**Background**

A builder of robot welding cells needs a two-axis L-type welding positioner: a turning table on an arm that tilts sideways about a level axis. The robot can then weld a frame all round in one clamping. Operators load heavy fixtures by crane and finish clamping by hand.

**Goals**

- Carry 500 kg, with its centre of gravity up to 200 mm off the table's axis and up to 400 mm above the table.
- Tilt at least 120° each way from level at 60°/s. Turn the table 360° each way at 120°/s.
- Swing fixtures 1,200 mm across clear of the machine and the floor at every tilt.
- Present the level table 450 to 600 mm above the floor.
- Return 500 A of welding current from the table at 60 % duty, with none passing through bearings or gearing.
- Hold both axes when power fails. Limit the tilt mechanically, against the drive's full peak torque.

**Constraints**

- Floor space with the table level: 2,000 x 1,000 mm.
- Mass at most 1,100 kg, craned in one piece with DIN 580 eyebolts.
- Concrete floor, M16 anchors.
- The robot's cabinet holds the amplifiers and supplies three-phase 200 V, for 8 kW of motors in all.
- Existing fixtures need four M12 threads on a 326 mm circle, four M10 threads on a 206 x 176 mm rectangle, and two 10 mm dowel holes 256 mm apart.
- Spatter and grinding dust are constant.
- Volume is 40 a year, at a works cost of no more than €20,000 each.
- The maker is a plate fabricator with its own machining. Tooling for this product may cost €10,000 in total, and two fitters build each machine.

**Design reasoning**

**What 500 kg asks of each axis**

The payload weighs 500 x 9.81 = 4,905 N. At 200 mm off centre it asks 4,905 x 0.20 = 981 Nm of the table's drive.

The tilt depends on where I put the table. With the table on the tilt axis the lever is short, but the table must then stand as high as the axis. A 1,200 mm fixture tilted on edge there reaches 600 mm below the axis, so the axis cannot come down to the 600 mm loading limit without the fixture touching the floor. I set the axis at 960 mm and the table 425 mm below it, at 535 mm. The table's motor hangs under the arm, and its end then passes about 84 mm above the floor.

The worst payload lies at table level and 200 mm off centre. Its lever is √(425² + 200²) = 470 mm, which gives 2,304 Nm.

**Reach, and what hangs from the pedestal**

A 1,200 mm fixture needs 600 mm from the table's axis to the column. I place that axis 732 mm from the column's face, which leaves 132 mm. The fixture's rim sweeps a radius of √(600² + 425²) = 735 mm about the tilt axis, so it clears the floor by 225 mm.

The price is overhang. With the payload 200 mm outboard, its lever to the tilt bearing's seat is 1,285 mm, or 6,300 Nm. With the moving structure I estimate about 8,300 Nm.

**Balancing the empty arm**

Without ballast, the drive would have to lift the arm as well as the work. Twelve 20 mm steel plates on the column's top weigh about 149 kg and sit 680 mm above the axis: 149 x 9.81 x 0.68 = 994 Nm. Take them away and their 994 Nm adds to the payload's 4,905 x 0.425 = 2,085 Nm in line with the arm. With 981 Nm across it, the tilt needs about √(3,079² + 981²) = 3,231 Nm, more than the 3,136 Nm I allow it. The plates come from the laser, and all twelve together nearly balance the empty arm.

The ballast limits travel. Its cap would meet the pedestal's gussets near 146°, so the controller stops at 140° and a buffered pin at 142°.

**A motor on the axis, and cables round it**

An offset motor would leave the middle of the joint free for cables. It would also need another gear pair with its own machined housing, and the cost aim rules that out. I put the motor on the axis, behind a 183:1 cycloidal reducer whose own main bearings carry the column. They are rated at 15,000 Nm against 8,300 Nm, so no separate slewing bearing is needed.

- **Tilt:** the 5 kW motor gives 23.9 x 183 x 0.8 = 3,500 Nm. The amplifier holds it to 3,136 Nm rated and 7,840 Nm peak. 60°/s is 1,830 rpm at the motor.
- **Table:** the 3 kW motor gives 14.3 x 145 x 0.8 = 1,660 Nm, held to the reducer's 1,225 Nm. 120°/s is 2,900 rpm, where 981 Nm asks 8.5 Nm of the motor, or 2.6 kW.
- **Table bearings:** the worst payload tips them with 4,905 x √(0.494² + 0.20²) = 2,610 Nm. I expect about 3,400 Nm from a reducer of this size, to be confirmed with its supplier.

The cables now have to go round the reducer. Eight of them, up to 12 mm thick, cross in a reverse-bend energy chain of 90 mm radius. Its inner run winds onto a shelf just outside the 395 mm reducer flange, and its outer run lies in the guard. That makes the guard 830 mm across. A fixed guide carries the inner run where it would otherwise hang and belly out.

**The last two degrees**

The stop pin stands 345 mm from the axis, so peak torque loads it with 7,840 / 0.345 = 22.7 kN. The lugs strike 74 mm above the top of its conical foot. On a 40 mm pin that is 22,700 x 74 / 6,283 = 267 MPa. A high, off-centre payload can add 698 Nm, which makes it 291 MPa; S355 bar for the 74 mm collar yields at 325 MPa. In a crash at full speed the pin is meant to bend and be renewed. It is held by one M20 screw.

**Frames from plate**

Cast frames would need patterns for pedestal, column and arm, and I expect those to use up the tooling money. At 40 a year I cut S355 plate by laser, bend it and weld it.

The column is a box of 10 mm plate. At the tilt axis it has openings front and back, so I count only its two sides, 228 mm deep. The payload's 4,905 x 1.076 = 5,280 Nm then gives 30 MPa. The arm is a bent 8 mm trough under a 12 mm deck, open below where the motor hangs.

Welding moves plate, so the frames are stress relieved and their seats are milled afterwards. Each frame has holding holes that stay open for this. The reducer seats and the drive flange start as thick plate; motor adapters and table hub are turned. Thin covers are laser cut, and the guard is stainless steel.

**Keeping 500 A out of the bearings**

The table turns 720° in all, so the return runs through sliding contacts. Three copper-graphite brushes press on a bronze ring under the faceplate. Each carries 167 A on 7.9 cm², or 21 A/cm².

The faceplate is insulated from its steel hub by a 6 mm phenolic disc, bushed bolts and three glass-epoxy dowels. The dowels are meant to carry the 3,060 Nm peak alone: 3,060 / 0.102 / 3 = 10 kN each, or 50 MPa in shear, which their supplier must confirm. Three 35 mm² cables lead back to a copper terminal on the pedestal. The faceplate is 400 mm across, which takes the 326 mm bolt circle and the ring, and is nickel plated.

**Building it and getting back in**

1. Anchor the pedestal and fit sockets, terminal, sensor, stop pin and locking screw.
2. Fit the tilt reducer, then its motor from behind, the drive flange and the cable chain.
3. Crane the column on and bolt it through its front opening with ten M16 screws.
4. Build the arm on the bench with its drive, faceplate and brushes, then bolt it on over two dowels.
5. Lay in the cables, stack the ballast, and close guard and covers.

Brushes are changed from below. The guard comes off sideways in two halves. The tilt motor is changed with the table level and empty. The tilt's only brake leaves with that motor, and the arm could then swing at a push. An M16 locking screw therefore stands in the front plate, beside the pedestal's head and 279 mm from the axis. Before the motor comes out, the screw is turned in until its head meets its nut, and its tip then stands 12 mm deep in the hub disc. A tube guides it to 17 mm from the disc. Even a fixture forgotten off centre asks only 981 / 0.279 = 3,520 N of it: 3,520 x 23 / 244 = 332 MPa at the thread's root, where grade 8.8 yields at 640 MPa. The screw is turned back and its nut tightened before the drive is switched on.

**Check against the brief**

- **Payload 500 kg:** met on drive torque, 2,304 of 3,136 Nm and 981 of 1,225 Nm. The table bearing's rating is to be confirmed, and the arm's stress with the table on edge worked out.
- **Travel:** met, ±140° and ±360°.
- **Speed:** 60°/s met, at 1,830 of the motor's rated 2,000 rpm. 120°/s isn't shown: 2,900 rpm is above the table motor's rated 2,000 rpm, so its supplier must confirm 8.5 Nm there. Cycle times to be tested.
- **Fixture swing:** met, 132 mm to the column and 225 mm to the floor.
- **Table height:** met, 535 mm.
- **Welding return:** to be tested for brush heating and insulation.
- **Holding without power:** to be tested. Both motors have spring-applied brakes, which must hold about 12.6 and 6.8 Nm at the motor shafts.
- **Mechanical limit:** the pin stands peak torque by calculation; its screw, the wall behind it and the crash case are to be tested.
- **Floor space:** met, 1,723 x 830 mm.
- **Mass:** about 900 kg by estimate, to be weighed. Two M16 eyebolts lift 1,400 kg in a straight pull, with the cap off.
- **Anchors:** the base takes eight M16; their pull in the site's concrete is to be checked.
- **Supply:** met, 200 V and 8 kW.
- **Fixture pattern:** met, with four M12 on 326 mm, four M10 on 206 x 176 mm and two 10 mm dowel holes 256 mm apart.
- **Spatter and dust:** to be tested. Guard, covers and silicone plugs in the faceplate's screw holes are meant to keep them out; the table motor hangs bare, and its plugs need a spatter shield that isn't in the model yet.
- **Cost and tooling:** not costed; parts, labour and milling fixtures must still be priced. Plate frames, the coaxial drive and the reducers' own bearings serve both aims.
- **Two fitters:** not shown; the build must be timed, with a crane for parts such as the 102 kg tilt reducer.

Three weak spots remain. The milling fixtures for whole weldments are unproved and must be tried on a first set of frames. The arm's open underside costs stiffness in twist, which must be measured. Beyond the controller's limit only the pin stops the tilt, as there is no overtravel switch; one must be added to the stop circuit before release.

design.py (build123d, millimetres) builds the pieces and their assembly, and ends with product, the parts list, where each made piece names the folder of its shop programs. Its other words: bodies: what moves as one, the first standing still; joins: how the copies of a body hold; joints: a tree, each at 0 in the pose drawn; stops: copies that meet at the end of a range; couples: gears, screws, belts and cables; followers: pushed along until they touch; springs: their two ends; cables: drawn only; order: each copy with the way it comes from, and how far; show: about six seconds of the product at work; stands: false if it is held, hung or bolted down; mounted: what a wall, door or bench holds; carries: the load of its use; yearly: how many are made in a year; spec: the ratings, loads, sizes and flows of such a product; drives: what moves each axis; tools: tool points with their payload; unit: two parts of one bought reducer or screw. Part 1 of 3:

FILE: design.py
"""Two-axis L-type welding positioner for 500 kg: pedestal, counterweighted column, arm and faceplate."""

import math
from types import SimpleNamespace

from build123d import *


def circle_of(pcd, count, start=0, pitch=None):
    """Hole centres on a pitch circle, evenly spaced or `pitch` degrees apart."""
    turns = [math.radians(start + k * (pitch or 360 / count)) for k in range(count)]
    return [(pcd / 2 * math.cos(a), pcd / 2 * math.sin(a)) for a in turns]


def both_sides(points):
    """Each point and its mirror image across the sketch's upright axis."""
    return [(side * u, v) for u, v in points for side in (-1, 1)]


def corners_of(width, height, u=0, v=0):
    """Hole centres at the corners of a rectangle about (u, v)."""
    return [(u + a * width / 2, v + b * height / 2) for a in (-1, 1) for b in (-1, 1)]


# ---------------------------------------------------------------- axes
TILT_Z = 960  # floor to axis 1; x = 0 is the back of the column
TABLE_X = 990  # back of the column to axis 2
TABLE_TOP = 535
TILT_RANGE, TILT_STOP = 140, 142  # the controller's limit, and the stop pin; near 146 the counterweight cap would meet the gussets
TABLE_RANGE = 360
PAYLOAD_KG = 500

# ---------------------------------------------------------------- shop standards
FIT, MILLED_FIT = 0.04, 0.2  # come off the pilots: of turned seats, and of large milled ones
LEAD_IN = 0.8
EDGE_BREAK = 0.5  # ground at 45 degrees on the cut edges that a hand meets, before coating; the solids leave it out
CABLE_CHAMFER = 1.5  # on the mouths of windows that cables lean on
DRILL_POINT = 118
PITCH = {4: 0.7, 5: 0.8, 6: 1, 8: 1.25, 10: 1.5, 12: 1.75, 16: 2, 20: 2.5}
TAP_DRILL = {4: 3.3, 5: 4.2, 6: 5, 8: 6.8, 10: 8.5, 12: 10.2, 16: 14, 20: 17.5}
CLEAR = {4: 4.5, 5: 5.5, 6: 6.6, 8: 9, 10: 11, 12: 13.5, 16: 17.5, 20: 22}
HEAD_D = {5: 8.5, 6: 10, 8: 13, 10: 16, 12: 18, 16: 24, 20: 30}
COUNTERBORE = {5: 10, 8: 15, 12: 20}
WASHER = {6: (6.4, 12, 1.6), 10: (10.5, 20, 2), 12: (13, 24, 2.5)}
THICK_WASHER, SPRING_WASHER = (10.5, 25, 4), (10.5, 23, 2.5)  # M10, DIN 7349 and DIN 6796 (pressed flat)
WALL, WALL_BEND = 10, 25  # plate of pedestal and column and its inside bend radius
HOLD_D, HOLD_SINK_D, HOLD_SINK = 7, 14, 6  # sunk holes by which plates are screwed to table or fixture for milling
COVER_T, COVER_M = 3, 5
SKIN_T = 2  # guard and cap
DOWEL_D, DOWEL_L = 12, 24
DOWEL_STAND = 11.5  # toward a reducer's output, 0.5 short of the floor of its blind hole
DIAMOND_LAND, DIAMOND_W = 2.5, 8  # a diamond pin's two lands, and its width between the reliefs
DIAMOND_SHANK, DIAMOND_PRESS, DRIFT_D = DOWEL_L - DOWEL_STAND, 0.02, 5  # its p6 shank stops on a shoulder; the hole behind vents it and takes a drift
CORD, SEAL_DEPTH, SEAL_WIDTH = 3, 2.4, 4  # O-rings and their grooves
SENSOR_M, SENSOR_L, SENSOR_GAP = 12, 60, 2  # M12 x 1 inductive home sensors

# ---------------------------------------------------------------- pedestal
BASE_T, BASE_BACK, BASE_HALF, BASE_CORNER = 15, -500, 235, 100
TOE_X, TOE_HALF = 297, 130
ANCHOR_D = 18
ANCHORS = [(x, side * y) for x, y in [(-476, 126), (-386, 212), (-50, 60), (130, 60)] for side in (-1, 1)]
LEVEL_M, LEVELLERS = 12, [(-446, -165), (-446, 165)]
FRONT_X, FRONT_T, FRONT_HALF = -125, 15, 205
FOOT_Z, FOOT_BLEND = 165, 50
FRONT_HEAD_D, FRONT_BORE = 640, 357  # round head behind the guard
LIFT_EAR_D, LIFT_HOLE_D, LIFT_EAR = 80, 26, (0, 345)  # takes a shackle, to crane the pedestal alone
SHELL_FRONT = FRONT_X - FRONT_T
SHELL_HALF, SHELL_BACK, SHELL_CORNER = 195, -437, 57
BACK_TOP, CHEEK_TOP = 680, 890
HEAD_BACK, HEAD_SEAM, HEAD_TOP, HEAD_CORNER = -285, 1010, 1150, 70
HEAD_BORE = 242  # round the motor adapter
SHOULDER_T, SHOULDER_BEND, SHOULDER_X, SHOULDER_Z = 4, 8, -376, 865  # closes the pedestal under the motor
SHOULDER_NOTCH = (6, 160)  # keeps it off the motor adapter
LEAD_ENTRY_AT, LEAD_ENTRY_SIZE, LEAD_WINDOW = (70, 728), (116, 72, 15), (76, 54)  # the tilt motor's plugs pass this window
LEAD_SCREWS, LEAD_WAYS = [(-49, 0), (49, 0)], {"power": (-24, -12, 14), "encoder": (15, 0, 9)}
PEDESTAL_RIBS, PEDESTAL_RIB_DEPTH = (480, 760), 130
GUSSET_T, GUSSET_Y, GUSSET_TOP, GUSSET_FLAT = 15, 125, 488, 61
GUSSET_TOE_X, GUSSET_TOE_Z = 190, 78
SERVICE_Z, SERVICE_WINDOW, SERVICE_COVER = 430, (180, 410), (230, 460)
SERVICE_SCREWS = both_sides([(103, v) for v in (-195, 0, 195)])
SOCKET_PLACES = [(55, 125), (55, 65), (-55, 125)]  # tilt power, table power, signals
SOCKET_SIZE, SOCKET_WINDOW, SOCKET_M = (93, 43, 29), (60, 35), 4  # size 10B bulkhead housing
SOCKET_SCREWS = corners_of(83, 32)
EARTH_M, EARTH_Z, BOND_Z = 6, 300, 335  # earth screws for the supply and for the bond to the arm
EARTH_SCREWS = [(0, z - TILT_Z) for z in (EARTH_Z, BOND_Z)]
NAME_PLATE, NAME_AT = (190, 120, 1), (-241, 497)
TERMINAL_X, TERMINAL_Z, TERMINAL_M, TERMINAL_PITCH = -312, 140, 10, 66
TERMINAL_BAR, TERMINAL_INSULATOR, TERMINAL_RADIUS = (36, 170, 8), (40, 226, 20), 6
TERMINAL_BOLTS = [(0, k * TERMINAL_PITCH) for k in (-1, 0, 1)]
INSULATOR_M, INSULATOR_SCREWS, INSULATOR_SINK_D, INSULATOR_SINK = 6, [(0, -101), (0, 101)], 13, 9
INSERT_M, INSERT_PITCH, INSERT_L = 14, 1.5, 12  # steel thread inserts, so that no laminate lies in a current joint
POST_SIDE, POST_L, POST_THREAD = 20, 55, 20  # square, so that its slot keeps it from turning
POST_SLOT, POST_SLOT_RADIUS, POST_WINDOW = (20.4, 30), 4.5, (32, 120)  # the post goes through the wall with its lugs bolted on
LUG_T = 4

# ---------------------------------------------------------------- tilt joint, inside the guard
SEAT_D, SEAT_T, SEAT_THREAD, SEAT_HOLDS = 402, 30, 20, circle_of(378, 4, 45)  # its holds go on through the front plate
SEAT_RIM_D, SEAT_WELD = 396, 6  # the loop shelf runs round its rim, which is milled down to the fillet weld at its foot
SEAT_X = FRONT_X + SEAT_T
DRIVE_D, DRIVE_T, DRIVE_SPIGOT, DRIVE_SINK = 360, 22, 5, 13
TILT_OUTLET, OUTLET_HOLE_D = (0, 82), 30  # grease leaves by the upper crank bore; its valve is reached through the column's access opening
HUB_D, HUB_T, HUB_RECESS = 820, 20, 3
HUB_M, HUB_BOLTS = 16, circle_of(280, 5, 54, 18) + circle_of(280, 5, 234, 18)
HUB_DOWEL = (140, 0)
GUARD_D, GUARD_W, GUARD_BORE, GUARD_T, GUARD_M = 830, 121, 596, 5, 5  # it stops 4 short of the column
GUARD_SEAM, GUARD_NOTCH = 1.5, (108, 250)  # two halves that come off sideways; half width and start of the gap for cables, stop and sensor
GUARD_ARC = 180 - math.degrees(2 * GUARD_SEAM / GUARD_D)
GUARD_SCREWS = circle_of(620, 4, -45, 40)  # of the far half, put in from behind
TILT_SENSOR, SENSOR_BOSS_D, SENSOR_BOSS_L, SENSOR_THREAD = circle_of(780, 1, 257.5)[0], 20, 65, 40
FLAG_M, FLAG_L, FLAG_THREAD, FLAG_NUT = 10, 12, 11, 5
STOP_R, STOP_D, STOP_L, STOP_COLLAR_D, STOP_COLLAR, STOP_M, STOP_THREAD = 345, 40, 103, 74, 16, 20, 24
BUFFER_BORE, BUFFER_D, BUFFER_L, STOP_LUG = 39, 52, 25, (60, 50, 12)  # the lugs pass between cable chain and hub disc
LOCK, LOCK_M, LOCK_L, LOCK_TIP = circle_of(558, 1, 172)[0], 16, 140, -40  # locks the level tilt while its motor is out; drawn parked, with its tip in the tube
LOCK_TUBE, LOCK_HOLE = (16.5, 28, 88), (18, 14)  # turned in until its head meets the nut, the screw stands 12 deep in the hub disc
# The cable chain. Angles count from the bottom of the drum toward +y; its bend travels from 44 to 146 degrees.
CHAIN_BEND, LOOP_OUTER = 90, 400  # 7.5 diameters of its thickest cables
LOOP_INNER = LOOP_OUTER - 2 * CHAIN_BEND
CHAIN_FIXED, CHAIN_TURN, CHAIN_MOVING = 15, 95, -10  # its fixed end, and its bend and moving end at mid travel
CHAIN_H, CHAIN_ROOM, CHAIN_PITCH = 24, 18, 30
CHAIN_SPLIT_D, CHAIN_SPLIT = 520, 0.5  # where its two runs meet, at the start of the bend
CHAIN_X, CHAIN_CHANNELS = (-118, -37), [(-113, -55), (-52.5, -42)]  # a divider keeps the signals from the heavy currents
EAR_RADII, EAR_ANGLES, EAR_M = (356, 389), (7.5, 21), 6
EAR_SCREWS = circle_of(736, 2, 279.5, 3.5)
FOOT_ANGLE, FOOT_L, FOOT_T, FOOT_M, FOOT_SCREWS = -15, 42, 4, 5, [(0, -94), (0, -68)]
SHELF_D, SHELF_T, SHELF_W, SHELF_ARC, SHELF_LEAD = 415, 4, 96, 222, 20  # turns with the column; the chain's inner run winds onto it
GUIDE_D, GUIDE_W, GUIDE_ARC, GUIDE_END = 540, 90, 120, 30  # stands still under the shelf and carries the inner run where that hangs
GUIDE_WINDOW = (24, 50)  # for the driver at the chain's moving end
RAIL_D, RAIL_W, RAIL_LEAD = 600, 15, 32  # on the hub disc, higher than lugs and flag: the chain's bend runs between it and the guard's back
EXIT_WINDOW, EXIT_REACH = (92, 24), 70  # in the hub disc, this far beyond the chain's moving end
ENTRY_R, ENTRY_SIZE, ENTRY_WINDOW, ENTRY_RADIUS, ENTRY_M = 395, (130, 36, 15), (96, 26), 6, 5
ENTRY_SCREWS = [(-57, 0), (57, 0)]
RETURN_D = 12
ENTRY_WAYS = {"earth": (40, -4.5, 5), "brake": (40, 4.5, 5), "return 1": (26, 0, RETURN_D), "return 2": (11, 0, RETURN_D), "return 3": (-4, 0, RETURN_D),
              "power": (-19, 0, 12), "encoder": (-34, 3.5, 9), "sensor": (-34, -5.5, 5)}
LOOP_LANES = {"earth": -110, "brake": -110, "return 1": -100.5, "return 2": -87.5, "return 3": -74.5, "power": -61.5, "encoder": -47, "sensor": -47}

# ---------------------------------------------------------------- column
COLUMN_HALF, COLUMN_TOP, COLUMN_TOP_DEPTH, COLUMN_DEPTH = 185, 1505, 195, 258
KNEE_Z, KEEL_CREASE, KEEL_Z, KEEL_SLOPE = 450, 228, 138, 31.5  # the lower end is cut back to clear the gussets
ARM_TOP = 480
COLUMN_RIBS = (ARM_TOP, 790, 1240)
DROP_X = (WALL + COLUMN_DEPTH) / 2  # where an entry frame on the lowest rib grips the cables
HUB_WINDOW, BACK_WINDOW, BACK_WINDOW_AT = (230, 330), (112, 50), (-106, 753)  # for the hub screws and for the cables
ACCESS_Z, ACCESS_COVER, ACCESS_WINDOW = 1005, (244, 425), (196, 400)
ACCESS_SCREWS = both_sides([(110, v) for v in (-180, 180)])
TOP_T = 15
CAP_SIZE = (200, 440, 285)
CAP_SCREWS_Y, CAP_THREAD = (-150, 0, 150), 12  # on the cap's back
CAP_SCREW_Z = TOP_T / 2
WEIGHT_SIZE, WEIGHTS = (188, 428, 20), 11  # and the lifting plate on top of them
EYE_M, EYES = 16, [(0, -60), (0, 60)]  # for two DIN 580 eyebolts of 700 kg each, over the machine's centre of gravity
TIE_M, TIE_L, TIE_HOLE, TIE_RODS = 12, 280, 15, corners_of(100, 260)
WEIGHT_X = COLUMN_TOP_DEPTH / 2

# ---------------------------------------------------------------- arm
PAD_T, ROOT_T, ROOT_HALF, ROOT_BOTTOM, ROOT_CORNER = 14, 19, 220, 97, 123
ROOT_X = COLUMN_DEPTH + PAD_T
ROOT_M, ROOT_SINK, ROOT_BOLTS = 12, 12, both_sides([(201, 415), (201, 360), (138, 160), (97, 119)])  # clear of the 6 mm fillet round the column
ROOT_DOWELS, ROOT_HOLDS = both_sides([(110, 420)]), both_sides([(110, 260), (110, 370)])
CABLE_Z, ROOT_WINDOW = 310, (150, 150)
ARM_X = ROOT_X + ROOT_T
ARM_T, ARM_BEND, ARM_HALF, ARM_CREASE, ARM_BOTTOM = 8, 20, 155, 240, 145
DECK_T, DECK_LIP, DECK_NECK = 12, 10, (415, 470)
DECK_Z = ARM_TOP - DECK_T
DECK_WINDOW = 240
FLOOR_END, CREASE_END, SIDE_STEP = 685, 925, (935, 278)
NOSE_START, NOSE_END, NOSE_CORNER, NOSE_BOTTOM, NOSE_ROLL = 1048, 1158, 77, 325, 64
ARM_RIB_X, ARM_EARTH = 670, (-95, 400)
TABLE_SEAT_BACK, TABLE_SEAT_T, TABLE_SEAT_RECESS, TABLE_RECESS_D = 125, 25, 2, 230
TABLE_SEAT_Z, TABLE_SEAT_HOLDS = 441, circle_of(212, 4, 45)  # within the deck's window
POINTER_W, POINTER_FOOT, POINTER_M = 20, 12, 6
POINTER_SCREWS = [(136, 0), (154, 0)]  # from axis 2
POINTER_START, POINTER_FACE, POINTER_END, POINTER_H = 126, 203, 218, 44
TICK = 2

# ---------------------------------------------------------------- faceplate and welding return
TABLE_D, TABLE_T, TABLE_RECESS = 400, 25, 3
TABLE_Z = TABLE_TOP - TABLE_T
TABLE_BOLTS = [p for group in (0, 120, 240) for p in circle_of(130, 5, group - 30, 15) + circle_of(92, 2, group - 20, 40)]
PIN_HOLE, PIN_HOLE_D = (-50, 0), 8
FIXTURE_HOLES, FIXTURE_THREAD = {12: circle_of(326, 4), 8: circle_of(60, 1, 60)}, 14
CLAMP_M, CLAMP_HOLES = 10, corners_of(206, 176)
TRACK_D, TRACK_STEP = 256, 2  # the step that centres the slip ring
SLIP_RING_D, SLIP_RING_T, SLIP_RING_PLAY, SLIP_RING_M, SLIP_RING_THREAD = 360, 6, 0.5, 6, 12
SLIP_RING_SCREWS, TRACK_Z = circle_of(274, 8, 22.5), TABLE_Z - SLIP_RING_T
FIXTURE_DOWELS, FIXTURE_DOWEL_D, FIXTURE_DOWEL_DEPTH = [(0, -128), (0, 128)], 10, 14
NOTCH_D, NOTCH_DEPTH = 4, 12  # zero mark in the rim
TABLE_SENSOR_PCD, TABLE_SENSOR_ANGLE = 380, 141
TARGET_W, TARGET_ARC, TARGET_DEPTH = 16, 5, 10  # the pocket over which the table's home sensor lets go
TABLE_SENSOR = circle_of(TABLE_SENSOR_PCD, 1, TABLE_SENSOR_ANGLE)[0]
TARGET_ENDS = circle_of(TABLE_SENSOR_PCD, 2, TABLE_SENSOR_ANGLE - TARGET_ARC / 2, TARGET_ARC)
# A steel hub is bolted to the reducer through the faceplate's 21 holes, which are then plugged: 21 x 27 kN hold 5,000 Nm, steel on steel.
TABLE_HUB_D, TABLE_HUB_T, TABLE_HUB_RIM, TABLE_BOSS_D, TABLE_HUB_SINK = 234, 27, 12, 170, 9
GREASE_ROOM, TABLE_OUTLET_Z, TABLE_OUTLET_ANGLE = (62, 12), 9, 60  # the top of the grease bath
BOLT_HOLE, STOPPER_D, STOPPER_L = 15, 15.2, 28  # the plugs lie 1 under the face
# The insulated joint lies at the hub's rim, under the faceplate. Twelve bolts at 20 kN on spring washers hold 3,670 Nm at a friction of 0.15,
# with 56 MPa on each bush; the three dowels alone carry the peak torque at 50 MPa of shear.
ISOLATOR_D, ISOLATOR_T, ISOLATOR_SKIRT, ISOLATOR_PLAY = 244, 6, 4, 0.1
RIM_PCD, RIM_M, RIM_THREAD = 204, 10, 15
RIM_BOLTS = [p for group in range(0, 360, 120) for start in (-40, 20) for p in circle_of(RIM_PCD, 2, group + start, 20)]
TABLE_DOWELS, TABLE_DOWEL_D, TABLE_DOWEL_L, TABLE_DOWEL_DEPTH = circle_of(RIM_PCD, 3), 16, 30, 13
BUSH_HOLE, BUSH_BORE, BUSH_FLANGE_D, BUSH_FLANGE, BUSH_L, BUSH_PLAY = 13, 10.2, 30, 3, 20, 0.2
BRUSHES = circle_of(320, 3, 155, 25)  # from axis 2; each goes in from below with its holder and carries 167 A on 8 cm2
BRUSH_D, BRUSH_L, STEM_D, STEM_L, STEM_HOLE, BRUSH_PLAY, BRUSH_THREAD = 32, 32, 16, 52, 16.5, 0.2, 20
HOLDER_D, HOLDER_L, HOLDER_FLOOR, HOLDER_FLANGE_D, HOLDER_FLANGE = 40, 29, 8, 66, 36
HOLDER_M, HOLDER_SCREWS, HOLDER_SINK = 5, [(0, -26.5), (0, 26.5)], 26
SPRING_D, SPRING_WIRE, SPRING_COILS, SPRING_FREE = 28, 2, 6, 72  # 62 N on a new brush, 43 N after its 12 of wear
SPRING_POCKET, BRUSH_TRAVEL = 29, 3  # a brush can be pushed down this far, onto the pocket's rim
SPRING_Z = DECK_Z - HOLDER_FLANGE + HOLDER_FLOOR
SPRING_FITTED = TRACK_Z - BRUSH_L - SPRING_Z
BRUSH_BORE = HOLDER_FLANGE + HOLDER_L - HOLDER_FLOOR - SPRING_FITTED + BRUSH_TRAVEL

# ---------------------------------------------------------------- drives
# Each runs along its own z toward the output: the reducer from its seat, adapter and motor from the motor's flange.
# Each reducer carries its axis on its own main bearings, and the tilt reducer's size follows from them
POWER_PLUG = SimpleNamespace(thread=40, pitch=1.5, nut_d=46, nut_l=20, body_d=34, elbow=39, outlet=42, mouth=20)
SIGNAL_PLUG = SimpleNamespace(thread=17, pitch=1, nut_d=21, nut_l=15, body_d=18, elbow=28, outlet=28, mouth=9)
PLUG_THREAD = 10
TILT = SimpleNamespace(
    ratio=183, flange_d=395, flange_t=28, body_d=353, rear=114, front=50, face=56, output_d=315,
    case_m=12, case_bolts=circle_of(374, 24, 7.5), output_m=12, output_bolts=circle_of(230, 24), output_thread=24,
    dowel=(-140, 0), dowel_d=DOWEL_D, output_seal=190, rear_bore=236, rear_seal=246, crank_d=40, cranks=circle_of(140, 3, 90),
    gear_d=40, gear_top=25, draw_m=10, draw_l=160,
    adapter_l=76, adapter_play=0.08, adapter_flange_d=292, adapter_flange=15, adapter_d=236, adapter_room=216, adapter_floor=32,
    adapter_m=8, adapter_bolts=circle_of(272, 8, 22.5),
    side=176, corner=14, flange=20, pilot=114.3, motor_seal=130, motor_m=12, motor_bolts=circle_of(200, 4, 45), motor_thread=20,
    shaft_d=35, shaft_l=79, key=10, notch=45, seam=108, stator=150, brake=192, encoder=230,
    power_socket=(10, 92, 171), signal_socket=(-20, 96, 203))  # across, out from the axis, behind the flange
TABLE = SimpleNamespace(
    ratio=145, flange_d=226, flange_t=22, body_d=190, rear=41, front=32, face=39, output_d=160,
    case_m=10, case_bolts=circle_of(208, 16, 11.25), output_m=8, output_bolts=TABLE_BOLTS, output_thread=18,
    dowel=PIN_HOLE, dowel_d=PIN_HOLE_D, output_seal=66, rear_bore=140, rear_seal=148, crank_d=12, cranks=circle_of(48, 3, 60),
    gear_d=26, gear_top=14, draw_m=8, draw_l=90,
    adapter_l=70, adapter_play=FIT, adapter_flange_d=188, adapter_flange=12, adapter_d=162, adapter_room=120, adapter_floor=26,
    adapter_m=6, adapter_bolts=circle_of(174, 8, 22.5),
    side=130, corner=12, flange=12, pilot=110, motor_seal=118, motor_m=8, motor_bolts=circle_of(145, 4, 45), motor_thread=16,
    shaft_d=24, shaft_l=55, key=8, notch=38, seam=70, stator=120, brake=180, encoder=245,
    power_socket=(0, 82, 140), signal_socket=(0, 68, 193))
ADAPTER_SPIGOT, MOTOR_PILOT_H, NIPPLE_M, NIPPLE_THREAD = 5, 5, 6, 10
TILT_INLET, TABLE_INLET_Z = (103, 0), 40  # grease goes in at the motor's end, through the gearing, and out at the output's
REDUCER_EYE_M, REDUCER_EYE_THREAD = 10, 18
BEARING_PLAY, PIN_RING = 0.1, (8, 20)  # the case's pin ring stands in between the two main bearings
TABLE_ENCODER_STEP, TABLE_ENCODER_D, TABLE_ENCODER_SCREWS = (118, 24), 104, circle_of(111, 4, 45)
TABLE_MOTOR_RIBS, TABLE_MOTOR_FLUTE, TABLE_MOTOR_LID = (-24, -8, 8, 24), (8, 4), (68, 24, 62)  # the lid's width, height and reach from the axis
TILT_COVER_LID, TILT_COVER_BEVEL = 22, 8
SCREW_POCKET, CASE_SCREW_HEAD = 13, (7, 4)  # the screws that hold a motor's housings together

# ---------------------------------------------------------------- sizes that follow
DRIVE_X = SEAT_X + TILT.face
FRONT_SLOPE = math.atan2(COLUMN_DEPTH - COLUMN_TOP_DEPTH, COLUMN_TOP - ARM_TOP)
SHOULDER_FOOT = (SHELL_BACK + WALL + 1, BACK_TOP - 5)
SHOULDER_SLOPE = math.atan2(SHOULDER_X - SHOULDER_FOOT[0], SHOULDER_Z - SHOULDER_FOOT[1])
UP = (Align.CENTER, Align.CENTER, Align.MIN)
DOWN = (Align.CENTER, Align.CENTER, Align.MAX)
FLIP = Rot(180, 0, 0)


def front_x(z):
    """The column's front face at height z."""
    return COLUMN_DEPTH - (z - ARM_TOP) * math.tan(FRONT_SLOPE)


def keel_x(z):
    """The column's cut-back rear face at height z."""
    return (KNEE_Z - z) * math.tan(math.radians(KEEL_SLOPE))


def shoulder_x(z):
    """The shoulder's sloping outer face at height z."""
    return SHOULDER_X - (SHOULDER_Z - z) * math.tan(SHOULDER_SLOPE)


def setback(outside_radius, angle=45):
    """From a bend's sharp corner to where the flat begins."""
    return outside_radius * math.tan(math.radians(angle) / 2)


def across(x, y=0, z=0):
    """A plane that faces +x; its sketch reads y, z."""
    return Plane((x, y, z), x_dir=(0, 1, 0), z_dir=(1, 0, 0))


def behind(x, y=0, z=0):
    """A plane that faces -x; its sketch reads -y, z."""
    return Plane((x, y, z), x_dir=(0, -1, 0), z_dir=(-1, 0, 0))


def along(y, x=0, z=0):
    """A plane that faces -y; its sketch reads x, z."""
    return Plane((x, y, z), x_dir=(1, 0, 0), z_dir=(0, -1, 0))


def shoulder_face(y, z):
    """The shoulder's outer face, at a point of it."""
    return Plane((shoulder_x(z), y, z), x_dir=(0, -1, 0), z_dir=(-math.cos(SHOULDER_SLOPE), 0, math.sin(SHOULDER_SLOPE)))


def drum_face(angle, radius, z=0):
    """A plane that faces away from the z axis, `angle` degrees round from -y; its sketch reads round the axis, then z."""
    return Plane(Rot(0, 0, angle) * along(-radius, 0, z).location)


# ---------------------------------------------------------------- features that many pieces share
def outline(points):
    """A polygon; a third number at a corner is its radius."""
    corners = [p[:2] for p in points]
    if sum(a[0] * b[1] - a[1] * b[0] for a, b in zip(corners, corners[1:] + corners[:1])) < 0:
        corners.reverse()
    with BuildSketch() as sketch:
        Polygon(*corners, align=None)
        for u, v, radius in (p for p in points if len(p) == 3):
            fillet(sketch.vertices().sort_by_distance((u, v, 0))[0], radius)
    return sketch.sketch


def about_u(half):
    """A half outline, completed across the sketch's level axis."""
    return half + [(u, -v, *r) for u, v, *r in reversed(half)]


def about_v(half):
    """A half outline, completed across the sketch's upright axis."""
    return half + [(-u, v, *r) for u, v, *r in reversed(half)]


def window(size, radius, at=(0, 0)):
    """A rectangle with round corners."""
    with BuildSketch() as sketch:
        with Locations(at):
            RectangleRounded(*size[:2], radius)
    return sketch.sketch


def bore(d, depth):
    """A plain hole from z = 0 down."""
    return Solid.make_cylinder(d / 2, depth, Plane((0, 0, -depth)))


def tapped(m, depth):
    """A blind thread, drilled three pitches deeper."""
    return bore(m, depth).fuse(bore(TAP_DRILL[m], depth + 3 * PITCH[m]))


def sunk(m, sink, depth):
    """A clearance hole with a counterbore for a cap screw."""
    return bore(CLEAR[m], depth).fuse(bore(COUNTERBORE[m], sink))


def hold_down(depth):
    """A sunk hole for the screws that hold a plate on the mill."""
    point = Solid.make_cone(HOLD_SINK_D / 2, 0, HOLD_SINK_D / 2 / math.tan(math.radians(DRILL_POINT / 2)), underside(-HOLD_SINK))
    return bore(HOLD_D, depth).fuse(bore(HOLD_SINK_D, HOLD_SINK), point)


def grease_way(depth):
    """The thread for a nipple or a valve, and the drilling behind it."""
    return bore(NIPPLE_M, NIPPLE_THREAD).fuse(bore(TAP_DRILL[NIPPLE_M], depth))


def holes(tool, points, face):
    """Cuts the tool at each point of a face, which is a plane or the height of a top face."""
    plane = face if isinstance(face, Plane) else Plane.XY.offset(face)
    add([plane * Pos(u, v) * tool for u, v in points], mode=Mode.SUBTRACT)


def underside(z=0):
    """A face that looks down; its sketch reads x, -y."""
    return Plane((0, 0, z), x_dir=(1, 0, 0), z_dir=(0, 0, -1))


def rims(part, *circles):
    """The round edges about the z axis with the given (diameter, height)."""
    return [e for e in part.edges().filter_by(GeomType.CIRCLE)
            if any(abs(2 * e.radius - d) < 0.01 and (e.arc_center - Vector(0, 0, z)).length < 0.01 for d, z in circles)]


def ease_mouths(part, opening, *heights):
    """Chamfers a cable window in the faces at these heights."""
    for z in heights:
        wires = [w for face in part.faces().filter_by(Plane.XY) for w in face.inner_wires()]
        middle = opening.bounding_box().center() + Vector(0, 0, z)
        chamfer(min(wires, key=lambda w: (w.bounding_box().center() - middle).length).edges(), CABLE_CHAMFER)


def folded(corners, spans, t, radii, plane=Plane.XY):
    """Sheet bent through the corners of its outer face, which turn left in the plane. spans: from where to where it runs
    along the plane's normal at each corner; None at an end leaves that leg to the caller. radii: inside, one for each bend."""
    points = [Vector(*c) for c in corners]
    ways = [(b - a).normalized() for a, b in zip(points, points[1:])]
    turns = [a.get_angle(b) for a, b in zip(ways, ways[1:])]
    backs = [0, *(setback(r + t, turn) for r, turn in zip(radii, turns)), 0]
    up, solids = Vector(0, 0, 1), []
    for k, way in enumerate(ways):
        start, end, inward = points[k] + way * backs[k], points[k + 1] - way * backs[k + 1], up.cross(way)
        if spans[k] and spans[k + 1]:
            leg = [start + up * spans[k][0], end + up * spans[k + 1][0], end + up * spans[k + 1][1], start + up * spans[k][1]]
            solids.append(Solid.extrude(Face(Wire.make_polygon(leg)), inward * t))
        if k < len(turns):
            low, high = (end + up * h for h in spans[k + 1])
            edge = Face(Wire.make_polygon([low, high, high + inward * t, low + inward * t]))
            solids.append(Solid.revolve(edge, turns[k], Axis(end + inward * (radii[k] + t), up)))
    return [plane * solid for solid in solids]


def entry_screws(at, upright=False):
    return [(at[0] + v, at[1] + u) if upright else (at[0] + u, at[1] + v) for u, v in ENTRY_SCREWS]


def cable_entry(at, t, upright=False):
    """The window and the two threads for a cable entry frame."""
    extrude(window(ENTRY_WINDOW[::-1] if upright else ENTRY_WINDOW, ENTRY_RADIUS, at), t, mode=Mode.SUBTRACT)
    holes(bore(ENTRY_M, t), entry_screws(at, upright), t)


# ---------------------------------------------------------------- pedestal
def make_base_plate():
    waist = BASE_HALF - TOE_HALF
    with BuildPart() as part:
        extrude(outline(about_u([(BASE_BACK, BASE_HALF - BASE_CORNER, 60), (BASE_BACK + BASE_CORNER, BASE_HALF, 60), (FRONT_X, BASE_HALF),
                                 (FRONT_X, TOE_HALF, waist - 5), (TOE_X, TOE_HALF)])), BASE_T)
        holes(bore(ANCHOR_D, BASE_T), ANCHORS, BASE_T)
        holes(bore(LEVEL_M, BASE_T), LEVELLERS, BASE_T)
    return part.part


def make_front_plate():
    """Origin on axis 1."""
    with BuildPart() as part:
        with BuildSketch():
            add(outline(about_v([(BASE_HALF, BASE_T - TILT_Z), (BASE_HALF, FOOT_Z - TILT_Z, 40), (FRONT_HALF, FOOT_Z + FOOT_BLEND - TILT_Z, 40), (FRONT_HALF, 0)])))
            Circle(FRONT_HEAD_D / 2)
            SlotCenterToCenter(2 * LIFT_EAR[1], LIFT_EAR_D, rotation=90)
            Circle(FRONT_BORE / 2, mode=Mode.SUBTRACT)
        extrude(amount=FRONT_T)
        cable_entry((0, -ENTRY_R), FRONT_T)
        holes(bore(LIFT_HOLE_D, FRONT_T), [LIFT_EAR], FRONT_T)
        holes(bore(CLEAR[GUARD_M], FRONT_T), both_sides(GUARD_SCREWS), FRONT_T)
        holes(bore(CLEAR[STOP_M], FRONT_T), [(0, -STOP_R)], FRONT_T)
        holes(bore(HOLD_D, FRONT_T), SEAT_HOLDS, FRONT_T)
        holes(bore(SENSOR_M - 1, FRONT_T), [TILT_SENSOR], FRONT_T)
        holes(bore(LOCK_M, FRONT_T), [LOCK], FRONT_T)
        holes(bore(EAR_M, FRONT_T), EAR_SCREWS, FRONT_T)
        holes(bore(EARTH_M, FRONT_T), EARTH_SCREWS, FRONT_T)
    return part.part


def make_pedestal_shell():
    """Sides and back in one plate, with four bends; origin on the floor under the column's back."""
    corner_x, back_half = SHELL_BACK + SHELL_CORNER, SHELL_HALF - SHELL_CORNER
    flat_x = corner_x + setback(WALL_BEND + WALL)
    plan = about_u([(SHELL_FRONT, SHELL_HALF), (corner_x, SHELL_HALF), (SHELL_BACK, back_half)])
    spans = [None, (BASE_T, CHEEK_TOP), (BASE_T, BACK_TOP), (BASE_T, BACK_TOP), (BASE_T, CHEEK_TOP), None]
    side = outline([(flat_x, BASE_T), (SHELL_FRONT, BASE_T), (SHELL_FRONT, HEAD_SEAM), (HEAD_BACK, HEAD_SEAM),
                    (HEAD_BACK, TILT_Z, 60), (HEAD_BACK - 40, CHEEK_TOP + 15, 40), (flat_x, CHEEK_TOP)])
    back, near = behind(SHELL_BACK), along(-SHELL_HALF, TERMINAL_X, TERMINAL_Z)
    with BuildPart() as part:
        add(folded(plan, spans, WALL, [WALL_BEND] * 4))
        for y in (WALL - SHELL_HALF, SHELL_HALF):
            extrude(along(y) * side, WALL)
        extrude(back * window(SERVICE_WINDOW, 30, (0, SERVICE_Z)), -WALL, mode=Mode.SUBTRACT)
        holes(bore(COVER_M, WALL), SERVICE_SCREWS, behind(SHELL_BACK, 0, SERVICE_Z))
        for place in SOCKET_PLACES:
            extrude(behind(SHELL_BACK, *place) * window(SOCKET_WINDOW, 3), -WALL, mode=Mode.SUBTRACT)
            holes(bore(SOCKET_M, WALL), SOCKET_SCREWS, behind(SHELL_BACK, *place))
        extrude(near * window(POST_WINDOW, 6), -WALL, mode=Mode.SUBTRACT)
        holes(bore(INSULATOR_M, WALL), INSULATOR_SCREWS, near)
    return part.part


def head_section(inset=0):
    """The right half of the pedestal's head, from the seam up, as y, z about axis 1."""
    half, top, corner = SHELL_HALF - inset, HEAD_TOP - TILT_Z - inset, HEAD_CORNER - inset * (2 - math.sqrt(2))
    return [(half, HEAD_SEAM - TILT_Z), (half, top - corner), (half - corner, top)]


def make_head_roof():
    with BuildPart() as part:
        add(folded(about_v(head_section()), [(0, SHELL_FRONT - HEAD_BACK)] * 6, WALL, [WALL_BEND] * 4))
    return part.part


def make_head_wall():
    _, shoulder, crown = head_section(WALL)
    with BuildPart() as part:
        extrude(outline(about_v([(shoulder[0], -HEAD_BORE / 2 - 25), (*shoulder, WALL_BEND + 1), (*crown, WALL_BEND + 1)])), WALL)
        holes(bore(HEAD_BORE, WALL), [(0, 0)], WALL)
    return part.part


def make_shoulder():
    """The slope and the shelf under the tilt motor; placed like the shell."""
    half = SHELL_HALF - WALL
    foot_half = half - (SHOULDER_X - SHOULDER_FOOT[0]) - 5
    section = [(HEAD_BACK, SHOULDER_Z), (SHOULDER_X, SHOULDER_Z), SHOULDER_FOOT]
    back = setback(SHOULDER_BEND + SHOULDER_T, 90 - math.degrees(SHOULDER_SLOPE))
    length = (SHOULDER_Z - SHOULDER_FOOT[1]) / math.cos(SHOULDER_SLOPE)
    with BuildPart() as part:
        add(folded(section, [(-half, half), (4 - half, half - 4), None], SHOULDER_T, [SHOULDER_BEND], along(0)))
        extrude(shoulder_face(0, SHOULDER_Z) * outline(about_v([(foot_half, -length), (foot_half + 8, 16 - length), (half - 4, -back)])), -SHOULDER_T)
        extrude(Plane.XY.offset(SHOULDER_Z) * window(SHOULDER_NOTCH, 2, (HEAD_BACK, 0)), -SHOULDER_T, mode=Mode.SUBTRACT)
        extrude(shoulder_face(*LEAD_ENTRY_AT) * window(LEAD_WINDOW, ENTRY_RADIUS), -SHOULDER_T, mode=Mode.SUBTRACT)
        holes(bore(ENTRY_M, SHOULDER_T), LEAD_SCREWS, shoulder_face(*LEAD_ENTRY_AT))
    return part.part


def make_pedestal_rib():
    half = SHELL_HALF - WALL
    with BuildPart() as part:
        extrude(outline(about_u([(0, half - 12), (-12, half), (-PEDESTAL_RIB_DEPTH, half), (-PEDESTAL_RIB_DEPTH, half - 40),
                                 (-PEDESTAL_RIB_DEPTH / 2, half - 90, 40)])), WALL)
    return part.part


def make_gusset():
    """Origin where front plate and floor meet."""
    toe = TOE_X - FRONT_X
    with BuildPart() as part:
        extrude(outline([(0, BASE_T), (toe, BASE_T), (toe, GUSSET_TOE_Z, 35), (GUSSET_TOE_X - FRONT_X, GUSSET_TOE_Z, 35),
                         (GUSSET_FLAT, GUSSET_TOP, 20), (0, GUSSET_TOP)]), GUSSET_T)
    return part.part


def make_bearing_seat():
    """Carries the tilt reducer, and with it the main bearings of axis 1."""
    with BuildPart() as part:
        Cylinder(SEAT_D / 2, SEAT_WELD, align=UP)
        Cylinder(SEAT_RIM_D / 2, SEAT_T, align=UP)
        Hole(TILT.body_d / 2)
        chamfer(rims(part, (TILT.body_d, SEAT_T)), LEAD_IN)
        holes(tapped(TILT.case_m, SEAT_THREAD), TILT.case_bolts, SEAT_T)
        holes(hold_down(SEAT_T), SEAT_HOLDS, SEAT_T)
    return part.part


def make_sensor_boss():
    """Brings the tilt's home sensor across the drum; its lead leaves through the bore."""
    with BuildPart() as part:
        Cylinder(SENSOR_BOSS_D / 2, SENSOR_BOSS_L, align=UP)
        Hole((SENSOR_M - 1) / 2)
        holes(bore(SENSOR_M, SENSOR_THREAD), [(0, 0)], SENSOR_BOSS_L)
    return part.part


def make_lock_tube():
    """Guides the locking screw across the drum, between the chain's inner run and the guard."""
    return make_ring(*LOCK_TUBE)


def make_stop_pin():
    with BuildPart() as part:
        Cylinder(STOP_COLLAR_D / 2, STOP_COLLAR, align=UP)
        Cylinder(STOP_D / 2, STOP_L, align=UP)
        chamfer(rims(part, (STOP_D, STOP_L), (STOP_COLLAR_D, 0)), LEAD_IN)
        chamfer(rims(part, (STOP_D, STOP_COLLAR)), STOP_COLLAR / 2)
        holes(tapped(STOP_M, STOP_THREAD), [(0, 0)], underside())
    return part.part


def make_guard_back():
    """The far half; turned over, it is the near one."""
    notch_half, notch_start = GUARD_NOTCH
    with BuildPart() as part:
        with BuildSketch():
            Circle(GUARD_D / 2 - SKIN_T)
            Circle(GUARD_BORE / 2, mode=Mode.SUBTRACT)
            with Locations((GUARD_SEAM / 2, 0)):
                Rectangle(GUARD_D, GUARD_D, align=(Align.MIN, Align.CENTER), mode=Mode.INTERSECT)
            add(window((2 * notch_half, GUARD_D - 2 * notch_start), 10, (0, -GUARD_D / 2)), mode=Mode.SUBTRACT)
        extrude(amount=GUARD_T)
        holes(bore(GUARD_M, GUARD_T), GUARD_SCREWS, GUARD_T)
    return part.part


def rolled(d, t, width, arc):
    """A strip rolled about z, from +y round through +x."""
    with BuildPart() as part:
        with BuildSketch(Plane.YZ):
            with Locations((d / 2, 0)):
                Rectangle(t, width, align=(Align.MAX, Align.MIN))
        revolve(axis=Axis((0, 0, 0), (0, 0, -1)), revolution_arc=arc)
    return part.part


def make_guard_band():
    return rolled(GUARD_D, SKIN_T, GUARD_W, GUARD_ARC)


def guide_window():
    """Where the guide lies under the screws of the chain's moving end, with the column upright."""
    return 180 - GUIDE_END + FOOT_ANGLE, sum(x for _, x in FOOT_SCREWS) / 2 - FRONT_X


def make_chain_guide():
    """A trough on the front plate: the chain's inner run slides in it, and cannot belly out when the column pushes it."""
    guide, (angle, z) = rolled(GUIDE_D, SHELF_T, GUIDE_W, GUIDE_ARC), guide_window()
    with BuildPart() as part:
        add(guide)
        extrude(drum_face(angle, GUIDE_D / 2, z) * window(GUIDE_WINDOW, ENTRY_RADIUS), -2 * SHELF_T, mode=Mode.SUBTRACT)
    return part.part


def cover(size, screws):
    with BuildPart() as part:
        extrude(window(size, 25), COVER_T)
        holes(bore(CLEAR[COVER_M], COVER_T), screws, COVER_T)
    return part.part


def make_service_cover():
    return cover(SERVICE_COVER, SERVICE_SCREWS)


def make_name_plate():
    with BuildPart() as part:
        extrude(window(NAME_PLATE, 3), NAME_PLATE[2])
    return part.part


def make_terminal_insulator():
    t = TERMINAL_INSULATOR[2]
    with BuildPart() as part:
        extrude(window(TERMINAL_INSULATOR, TERMINAL_RADIUS), t)
        extrude(window(POST_SLOT, POST_SLOT_RADIUS), t, mode=Mode.SUBTRACT)
        holes(bore(INSERT_M, t), TERMINAL_BOLTS[::2], t)
        holes(bore(CLEAR[INSULATOR_M], t).fuse(bore(INSULATOR_SINK_D, INSULATOR_SINK)), INSULATOR_SCREWS, t)
    return part.part


def make_terminal_bar():
    t = TERMINAL_BAR[2]
    with BuildPart() as part:
        extrude(window(TERMINAL_BAR, TERMINAL_RADIUS), t)
        holes(bore(CLEAR[TERMINAL_M], t), TERMINAL_BOLTS, t)
    return part.part


def make_terminal_post():
    """Takes the welding current through the pedestal's wall."""
    with BuildPart() as part:
        Box(POST_SIDE, POST_SIDE, POST_L, align=UP)
        for face in (POST_L, underside()):
            holes(tapped(TERMINAL_M, POST_THREAD), [(0, 0)], face)
    return part.part


# ---------------------------------------------------------------- drives
def motor_adapter(drive):
    """A cup between motor and reducer, which also closes the grease bath."""
    length, flange_z = drive.adapter_l, drive.adapter_l - drive.adapter_flange
    spigot_d, top = drive.rear_bore - drive.adapter_play, drive.adapter_l + ADAPTER_SPIGOT
    with BuildPart() as part:
        Cylinder(drive.adapter_d / 2, flange_z, align=UP)
        with Locations((0, 0, flange_z)):
            Cylinder(drive.adapter_flange_d / 2, drive.adapter_flange, align=UP)
        with Locations((0, 0, length)):
            Cylinder(spigot_d / 2, ADAPTER_SPIGOT, align=UP)
        holes(bore(drive.adapter_room, top - drive.adapter_floor), [(0, 0)], top)
        holes(bore(drive.pilot, drive.adapter_floor), [(0, 0)], underside())
        chamfer(rims(part, (spigot_d, top), (drive.pilot, 0), (drive.adapter_d, 0)), LEAD_IN)
        seal_groove(drive.motor_seal, underside())
        holes(bore(CLEAR[drive.adapter_m], drive.adapter_flange), drive.adapter_bolts, length)
        holes(tapped(drive.motor_m, drive.motor_thread), drive.motor_bolts, underside())
        port, wall = grease_inlet(drive)
        holes(grease_way(wall + 1), [(0, 0)], port)
    return part.part


def grease_inlet(drive):
    """The nipple's seat and the wall behind it: beside the tilt motor, outside the pedestal, and under the arm's open nose."""
    if drive is TILT:
        return Plane(Pos(*TILT_INLET) * underside().location), drive.adapter_floor
    return drum_face(0, drive.adapter_d / 2, TABLE_INLET_Z), (drive.adapter_d - drive.adapter_room) / 2


def make_tilt_motor_adapter():
    return motor_adapter(TILT)


def make_table_motor_adapter():
    return motor_adapter(TABLE)


def make_drive_flange():
    """Closes the grease bath on the reducer's output, so that the column comes off dry; its rim centres the hub disc."""
    rim_d, through = DRIVE_D - MILLED_FIT, DRIVE_T + DRIVE_SPIGOT
    with BuildPart() as part:
        with Locations((0, 0, -DRIVE_SPIGOT)):
            Cylinder(rim_d / 2, through, align=UP)
        holes(bore(TILT.output_d, DRIVE_SPIGOT), [(0, 0)], 0)
        chamfer(rims(part, (rim_d, DRIVE_T), (TILT.output_d, -DRIVE_SPIGOT)), LEAD_IN)
        holes(sunk(TILT.output_m, DRIVE_SINK, through), TILT.output_bolts, DRIVE_T)
        holes(bore(HUB_M, through), HUB_BOLTS, DRIVE_T)
        holes(bore(DOWEL_D, through), [HUB_DOWEL], DRIVE_T)
        holes(bore(DOWEL_D, DIAMOND_SHANK).fuse(bore(DRIFT_D, DRIVE_T)), [TILT.dowel], underside())
        holes(grease_way(through), [TILT_OUTLET], DRIVE_T)
    return part.part


# ---------------------------------------------------------------- column
def exit_window():
    """Where the cables leave the drum for the column."""
    return Rot(0, 0, CHAIN_MOVING) * window(EXIT_WINDOW, ENTRY_RADIUS, (-EXIT_REACH, -LOOP_INNER))


def make_hub_disc():
    """z = 0 is the face toward the pedestal."""
    with BuildPart() as part:
        Cylinder(HUB_D / 2, HUB_T, align=UP)
        holes(bore(DRIVE_D, HUB_RECESS), [(0, 0)], underside())
        chamfer(rims(part, (DRIVE_D, 0)), LEAD_IN)
        holes(bore(CLEAR[HUB_M], HUB_T), HUB_BOLTS, HUB_T)
        holes(bore(DOWEL_D, HUB_T), [HUB_DOWEL], HUB_T)
        holes(bore(OUTLET_HOLE_D, HUB_T), [TILT_OUTLET], HUB_T)
        extrude(exit_window(), HUB_T, mode=Mode.SUBTRACT)
        ease_mouths(part, exit_window(), 0, HUB_T)
        holes(tapped(FLAG_M, FLAG_THREAD), [(TILT_SENSOR[0], -TILT_SENSOR[1])], underside())
        holes(bore(*LOCK_HOLE), [(LOCK[0], -LOCK[1])], underside())
    return part.part


def shelf_seat():
    """Where the chain's moving end is screwed to the shelf."""
    return drum_face(FOOT_ANGLE - SHELF_LEAD, SHELF_D / 2, HUB_T + SHELF_W)


def make_loop_shelf():
    shelf = rolled(SHELF_D, SHELF_T, SHELF_W, SHELF_ARC)
    with BuildPart() as part:
        add(shelf)
        holes(bore(FOOT_M, SHELF_T + 1), FOOT_SCREWS, shelf_seat())
    return part.part


def make_chain_rail():
    return rolled(RAIL_D, SHELF_T, RAIL_W, SHELF_ARC)


def make_stop_lug():
    with BuildPart() as part:
        extrude(window(STOP_LUG, 5), STOP_LUG[2])
    return part.part


def make_column_back():
    """Origin on the floor under the column's back, as for the sides."""
    half, slope = COLUMN_HALF - WALL, math.radians(KEEL_SLOPE)
    back = setback(WALL_BEND + WALL, KEEL_SLOPE)
    floor_z, crease_z = KEEL_Z + WALL, KEEL_CREASE + setback(WALL)
    tail = Plane((0, 0, KNEE_Z), x_dir=(0, 1, 0), z_dir=(math.cos(slope), 0, math.sin(slope)))
    down = lambda z: (z - KNEE_Z) / math.cos(slope)
    with BuildPart() as part:
        add(folded([(0, COLUMN_TOP), (0, KNEE_Z), (keel_x(KEEL_Z), KEEL_Z)], [(-half, half), (-half, half), None], WALL, [WALL_BEND], along(0)))
        extrude(tail * outline(about_v([(half, -back), (half, down(crease_z), 36), (half - (crease_z - floor_z), down(floor_z), 36)])), WALL)
        extrude(across(0) * window(HUB_WINDOW, 25, (0, TILT_Z)), WALL, mode=Mode.SUBTRACT)
        extrude(across(0) * window(BACK_WINDOW, 10, BACK_WINDOW_AT), WALL, mode=Mode.SUBTRACT)
    return part.part


def make_column_side_far():
    """Bent in twice at its foot, to meet its mirror image."""
    back, keel_half = setback(WALL_BEND + WALL), COLUMN_HALF - (KEEL_CREASE - KEEL_Z)
    flat_z, floor_x = KEEL_CREASE + back, keel_x(KEEL_Z + WALL)
    section = [(0, KEEL_Z), (keel_half, KEEL_Z), (COLUMN_HALF, KEEL_CREASE), (COLUMN_HALF, COLUMN_TOP)]
    spans = [(floor_x, COLUMN_DEPTH), (floor_x, COLUMN_DEPTH), (keel_x(flat_z), COLUMN_DEPTH), None]
    with BuildPart() as part:
        add(folded(section, spans, WALL, [WALL_BEND] * 2, across(0)))
        extrude(along(COLUMN_HALF) * outline([(keel_x(flat_z), flat_z), (COLUMN_DEPTH, flat_z), (COLUMN_DEPTH, ARM_TOP),
                                              (COLUMN_TOP_DEPTH, COLUMN_TOP), (0, COLUMN_TOP), (0, KNEE_Z, WALL_BEND + WALL)]), WALL)
    return part.part


def make_column_side_near():
    side = make_column_side_far()
    with BuildPart() as part:
        add(mirror(side, Plane.XZ, mode=Mode.PRIVATE))
    return part.part


def make_column_front():
    """Origin in the middle of the access opening, on the outer face."""
    low, high = ((z - ACCESS_Z) / math.cos(FRONT_SLOPE) for z in (ARM_TOP + WALL * math.sin(FRONT_SLOPE), COLUMN_TOP))
    with BuildPart() as part:
        extrude(outline(about_v([(COLUMN_HALF - WALL, low), (COLUMN_HALF - WALL, high)])), -WALL)
        extrude(window(ACCESS_WINDOW, 25), -WALL, mode=Mode.SUBTRACT)
        holes(bore(COVER_M, WALL), ACCESS_SCREWS, 0)
    return part.part

def column_rib(front, lowest=False):
    """A diaphragm with clipped corners and a window; the lowest has its front edge in the open, and takes a cable entry frame."""
    half, depth = COLUMN_HALF - WALL, front - WALL
    front_corner = [(depth, half)] if lowest else [(depth - 12, half), (depth, half - 12)]
    with BuildPart() as part:
        extrude(outline(about_u([(0, half - 12), (12, half), *front_corner])), WALL)
        if lowest:
            cable_entry((DROP_X - WALL, 0), WALL, upright=True)
        else:
            extrude(window((depth - 80, 200), 30, (depth / 2, 0)), WALL, mode=Mode.SUBTRACT)
    return part.part


def make_column_rib_low():
    return column_rib(COLUMN_DEPTH, lowest=True)


def make_column_rib_middle():
    return column_rib(front_x(COLUMN_RIBS[1]) - WALL / math.cos(FRONT_SLOPE))


def make_column_rib_high():
    return column_rib(front_x(COLUMN_RIBS[2]) - WALL / math.cos(FRONT_SLOPE))


def make_column_top():
    with BuildPart() as part:
        extrude(window((COLUMN_TOP_DEPTH, CAP_SIZE[1] - 2 * SKIN_T - 2), 6), TOP_T)
        holes(bore(TIE_M, TOP_T), TIE_RODS, TOP_T)
        holes(bore(EYE_M, TOP_T), EYES, TOP_T)
        holes(tapped(COVER_M, CAP_THREAD), [(y, 0) for y in CAP_SCREWS_Y], behind(-WEIGHT_X, 0, CAP_SCREW_Z))
    return part.part


def root_window():
    """Where the cables leave the column for the arm."""
    return window(ROOT_WINDOW, 30, (0, CABLE_Z))


def root_plate(t):
    """The outline that the column's pad and the arm's flange share, as y, z."""
    with BuildPart() as part:
        extrude(outline(about_v([(ROOT_HALF - ROOT_CORNER, ROOT_BOTTOM, 50), (ROOT_HALF, ROOT_BOTTOM + ROOT_CORNER, 50), (ROOT_HALF, ARM_TOP)])), t)
        extrude(root_window(), t, mode=Mode.SUBTRACT)
        holes(bore(DOWEL_D, t), ROOT_DOWELS, t)
    return part.part


def make_arm_pad():
    with BuildPart() as part:
        add(root_plate(PAD_T))
        ease_mouths(part, root_window(), 0)
        holes(bore(ROOT_M, PAD_T), ROOT_BOLTS, PAD_T)
        holes(hold_down(PAD_T), ROOT_HOLDS, PAD_T)
    return part.part


def weight_plate(eye_d):
    t = WEIGHT_SIZE[2]
    with BuildPart() as part:
        extrude(window(WEIGHT_SIZE, 10), t)
        holes(bore(TIE_HOLE, t), TIE_RODS, t)
        holes(bore(eye_d, t), EYES, t)
    return part.part


def make_counterweight():
    return weight_plate(EYE_M + 4)


def make_lifting_plate():
    """The top weight: with the cap off, its eyebolts lift the whole machine by the four tie rods."""
    return weight_plate(EYE_M)


def make_cap_hood():
    """Top and both ends of the counterweight cap."""
    depth, width, height = CAP_SIZE
    with BuildPart() as part:
        add(folded(about_v([(width / 2, 0), (width / 2, height)]), [(0, depth)] * 4, SKIN_T, [SKIN_T] * 2))
    return part.part


def make_cap_front():
    _, width, height = CAP_SIZE
    with BuildPart() as part:
        extrude(outline(about_v([(width / 2 - SKIN_T, 0), (width / 2 - SKIN_T, height - SKIN_T, SKIN_T + 0.5)])), SKIN_T)
    return part.part


def make_cap_back():
    with BuildPart() as part:
        add(make_cap_front())
        holes(bore(CLEAR[COVER_M], SKIN_T), [(y, CAP_SCREW_Z) for y in CAP_SCREWS_Y], SKIN_T)
    return part.part


def make_access_cover():
    return cover(ACCESS_COVER, ACCESS_SCREWS)


# ---------------------------------------------------------------- arm
def make_arm_flange():
    with BuildPart() as part:
        add(root_plate(ROOT_T))
        ease_mouths(part, root_window(), ROOT_T)
        holes(sunk(ROOT_M, ROOT_SINK, ROOT_T), ROOT_BOLTS, ROOT_T)
        holes(hold_down(ROOT_T), [(u, -v) for u, v in ROOT_HOLDS], underside())
    return part.part


def trough_section(inset=0):
    """The right half of the arm, from its floor up, as y, z."""
    half, floor = ARM_HALF - inset, ARM_BOTTOM + inset
    corner = ARM_CREASE - ARM_BOTTOM - inset * (2 - math.sqrt(2))
    return [(half - corner, floor), (half, floor + corner), (half, DECK_Z)]


def make_arm_trough():
    """Sides and floor of the arm, open toward the motor; origin on the floor under the column's back."""
    right, flat_z = trough_section(), ARM_CREASE + setback(ARM_BEND + ARM_T)
    section = [(-y, z) for y, z in reversed(right)] + right
    spans = [None, (ARM_X, CREASE_END), (ARM_X, FLOOR_END), (ARM_X, FLOOR_END), (ARM_X, CREASE_END), None]
    side = outline([(ARM_X, flat_z), (CREASE_END, flat_z), (CREASE_END + 3, SIDE_STEP[1] - 3, 12), (NOSE_START, NOSE_BOTTOM), (NOSE_START, DECK_Z), (ARM_X, DECK_Z)])
    with BuildPart() as part:
        add(folded(section, spans, ARM_T, [ARM_BEND] * 4, across(0)))
        for y in (ARM_T - ARM_HALF, ARM_HALF):
            extrude(along(y) * side, ARM_T)
    return part.part


def make_arm_nose():
    """Origin on axis 2, at its lower edge."""
    end = NOSE_END - TABLE_X
    plan = about_u([(NOSE_START - TABLE_X, -ARM_HALF), (end - NOSE_CORNER, -ARM_HALF), (end, NOSE_CORNER - ARM_HALF)])
    with BuildPart() as part:
        add(folded(plan, [(0, DECK_Z - NOSE_BOTTOM)] * 6, ARM_T, [NOSE_ROLL, ARM_BEND, ARM_BEND, NOSE_ROLL]))
    return part.part


def make_arm_deck():
    """The arm's top plate; origin on axis 2."""
    half, end, corner = ARM_HALF + DECK_LIP, NOSE_END + DECK_LIP - TABLE_X, NOSE_CORNER + 6
    wide, narrow = (x - TABLE_X for x in DECK_NECK)
    with BuildPart() as part:
        extrude(outline(about_u([(ARM_X - TABLE_X, ROOT_HALF), (wide, ROOT_HALF, 40), (narrow, half, 40), (end - corner, half, 80), (end, half - corner, 35)])), DECK_T)
        holes(bore(DECK_WINDOW, DECK_T), [(0, 0)], DECK_T)
        holes(bore(HOLDER_D + 1, DECK_T), BRUSHES, DECK_T)
        holes(bore(HOLDER_M, DECK_T), holder_screws(), DECK_T)
        holes(bore(POINTER_M, DECK_T), POINTER_SCREWS, DECK_T)
        holes(bore(SENSOR_M, DECK_T), [TABLE_SENSOR], DECK_T)
    return part.part


def holder_screws():
    return [(x + u, y + v) for x, y in BRUSHES for u, v in HOLDER_SCREWS]


def make_arm_rib():
    floor, crease, (half, top) = trough_section(ARM_T)
    with BuildPart() as part:
        extrude(outline(about_v([(*floor, ARM_BEND + 1), (*crease, ARM_BEND + 1), (half, top - 12), (half - 12, top)])), ARM_T)
        cable_entry((0, CABLE_Z), ARM_T)
        holes(bore(EARTH_M, ARM_T), [ARM_EARTH], ARM_T)
    return part.part


def make_reducer_seat():
    floor, half = TABLE_SEAT_T - TABLE_SEAT_RECESS, ARM_HALF - ARM_T
    end, corner = NOSE_END - ARM_T - TABLE_X, NOSE_START - TABLE_X
    with BuildPart() as part:
        extrude(outline(about_u([(-TABLE_SEAT_BACK, half), (corner, half), (end, half - (end - corner))])), TABLE_SEAT_T)
        holes(bore(HOLDER_FLANGE_D + 2, TABLE_SEAT_T), BRUSHES, TABLE_SEAT_T)
        holes(bore(TABLE_RECESS_D, TABLE_SEAT_RECESS), [(0, 0)], TABLE_SEAT_T)
        holes(bore(TABLE.body_d, floor), [(0, 0)], floor)
        chamfer(rims(part, (TABLE.body_d, floor)), LEAD_IN)
        holes(bore(TABLE.case_m, floor), TABLE.case_bolts, floor)
        holes(hold_down(floor), TABLE_SEAT_HOLDS, floor)
    return part.part


def pointer_profile():
    return outline([(POINTER_START, 0), (POINTER_FACE, 0), (POINTER_END, POINTER_END - POINTER_FACE), (POINTER_END, POINTER_H - 6), (POINTER_END - 6, POINTER_H),
                    (POINTER_FACE, POINTER_H), (POINTER_FACE, POINTER_FOOT, 6), (POINTER_START, POINTER_FOOT)])
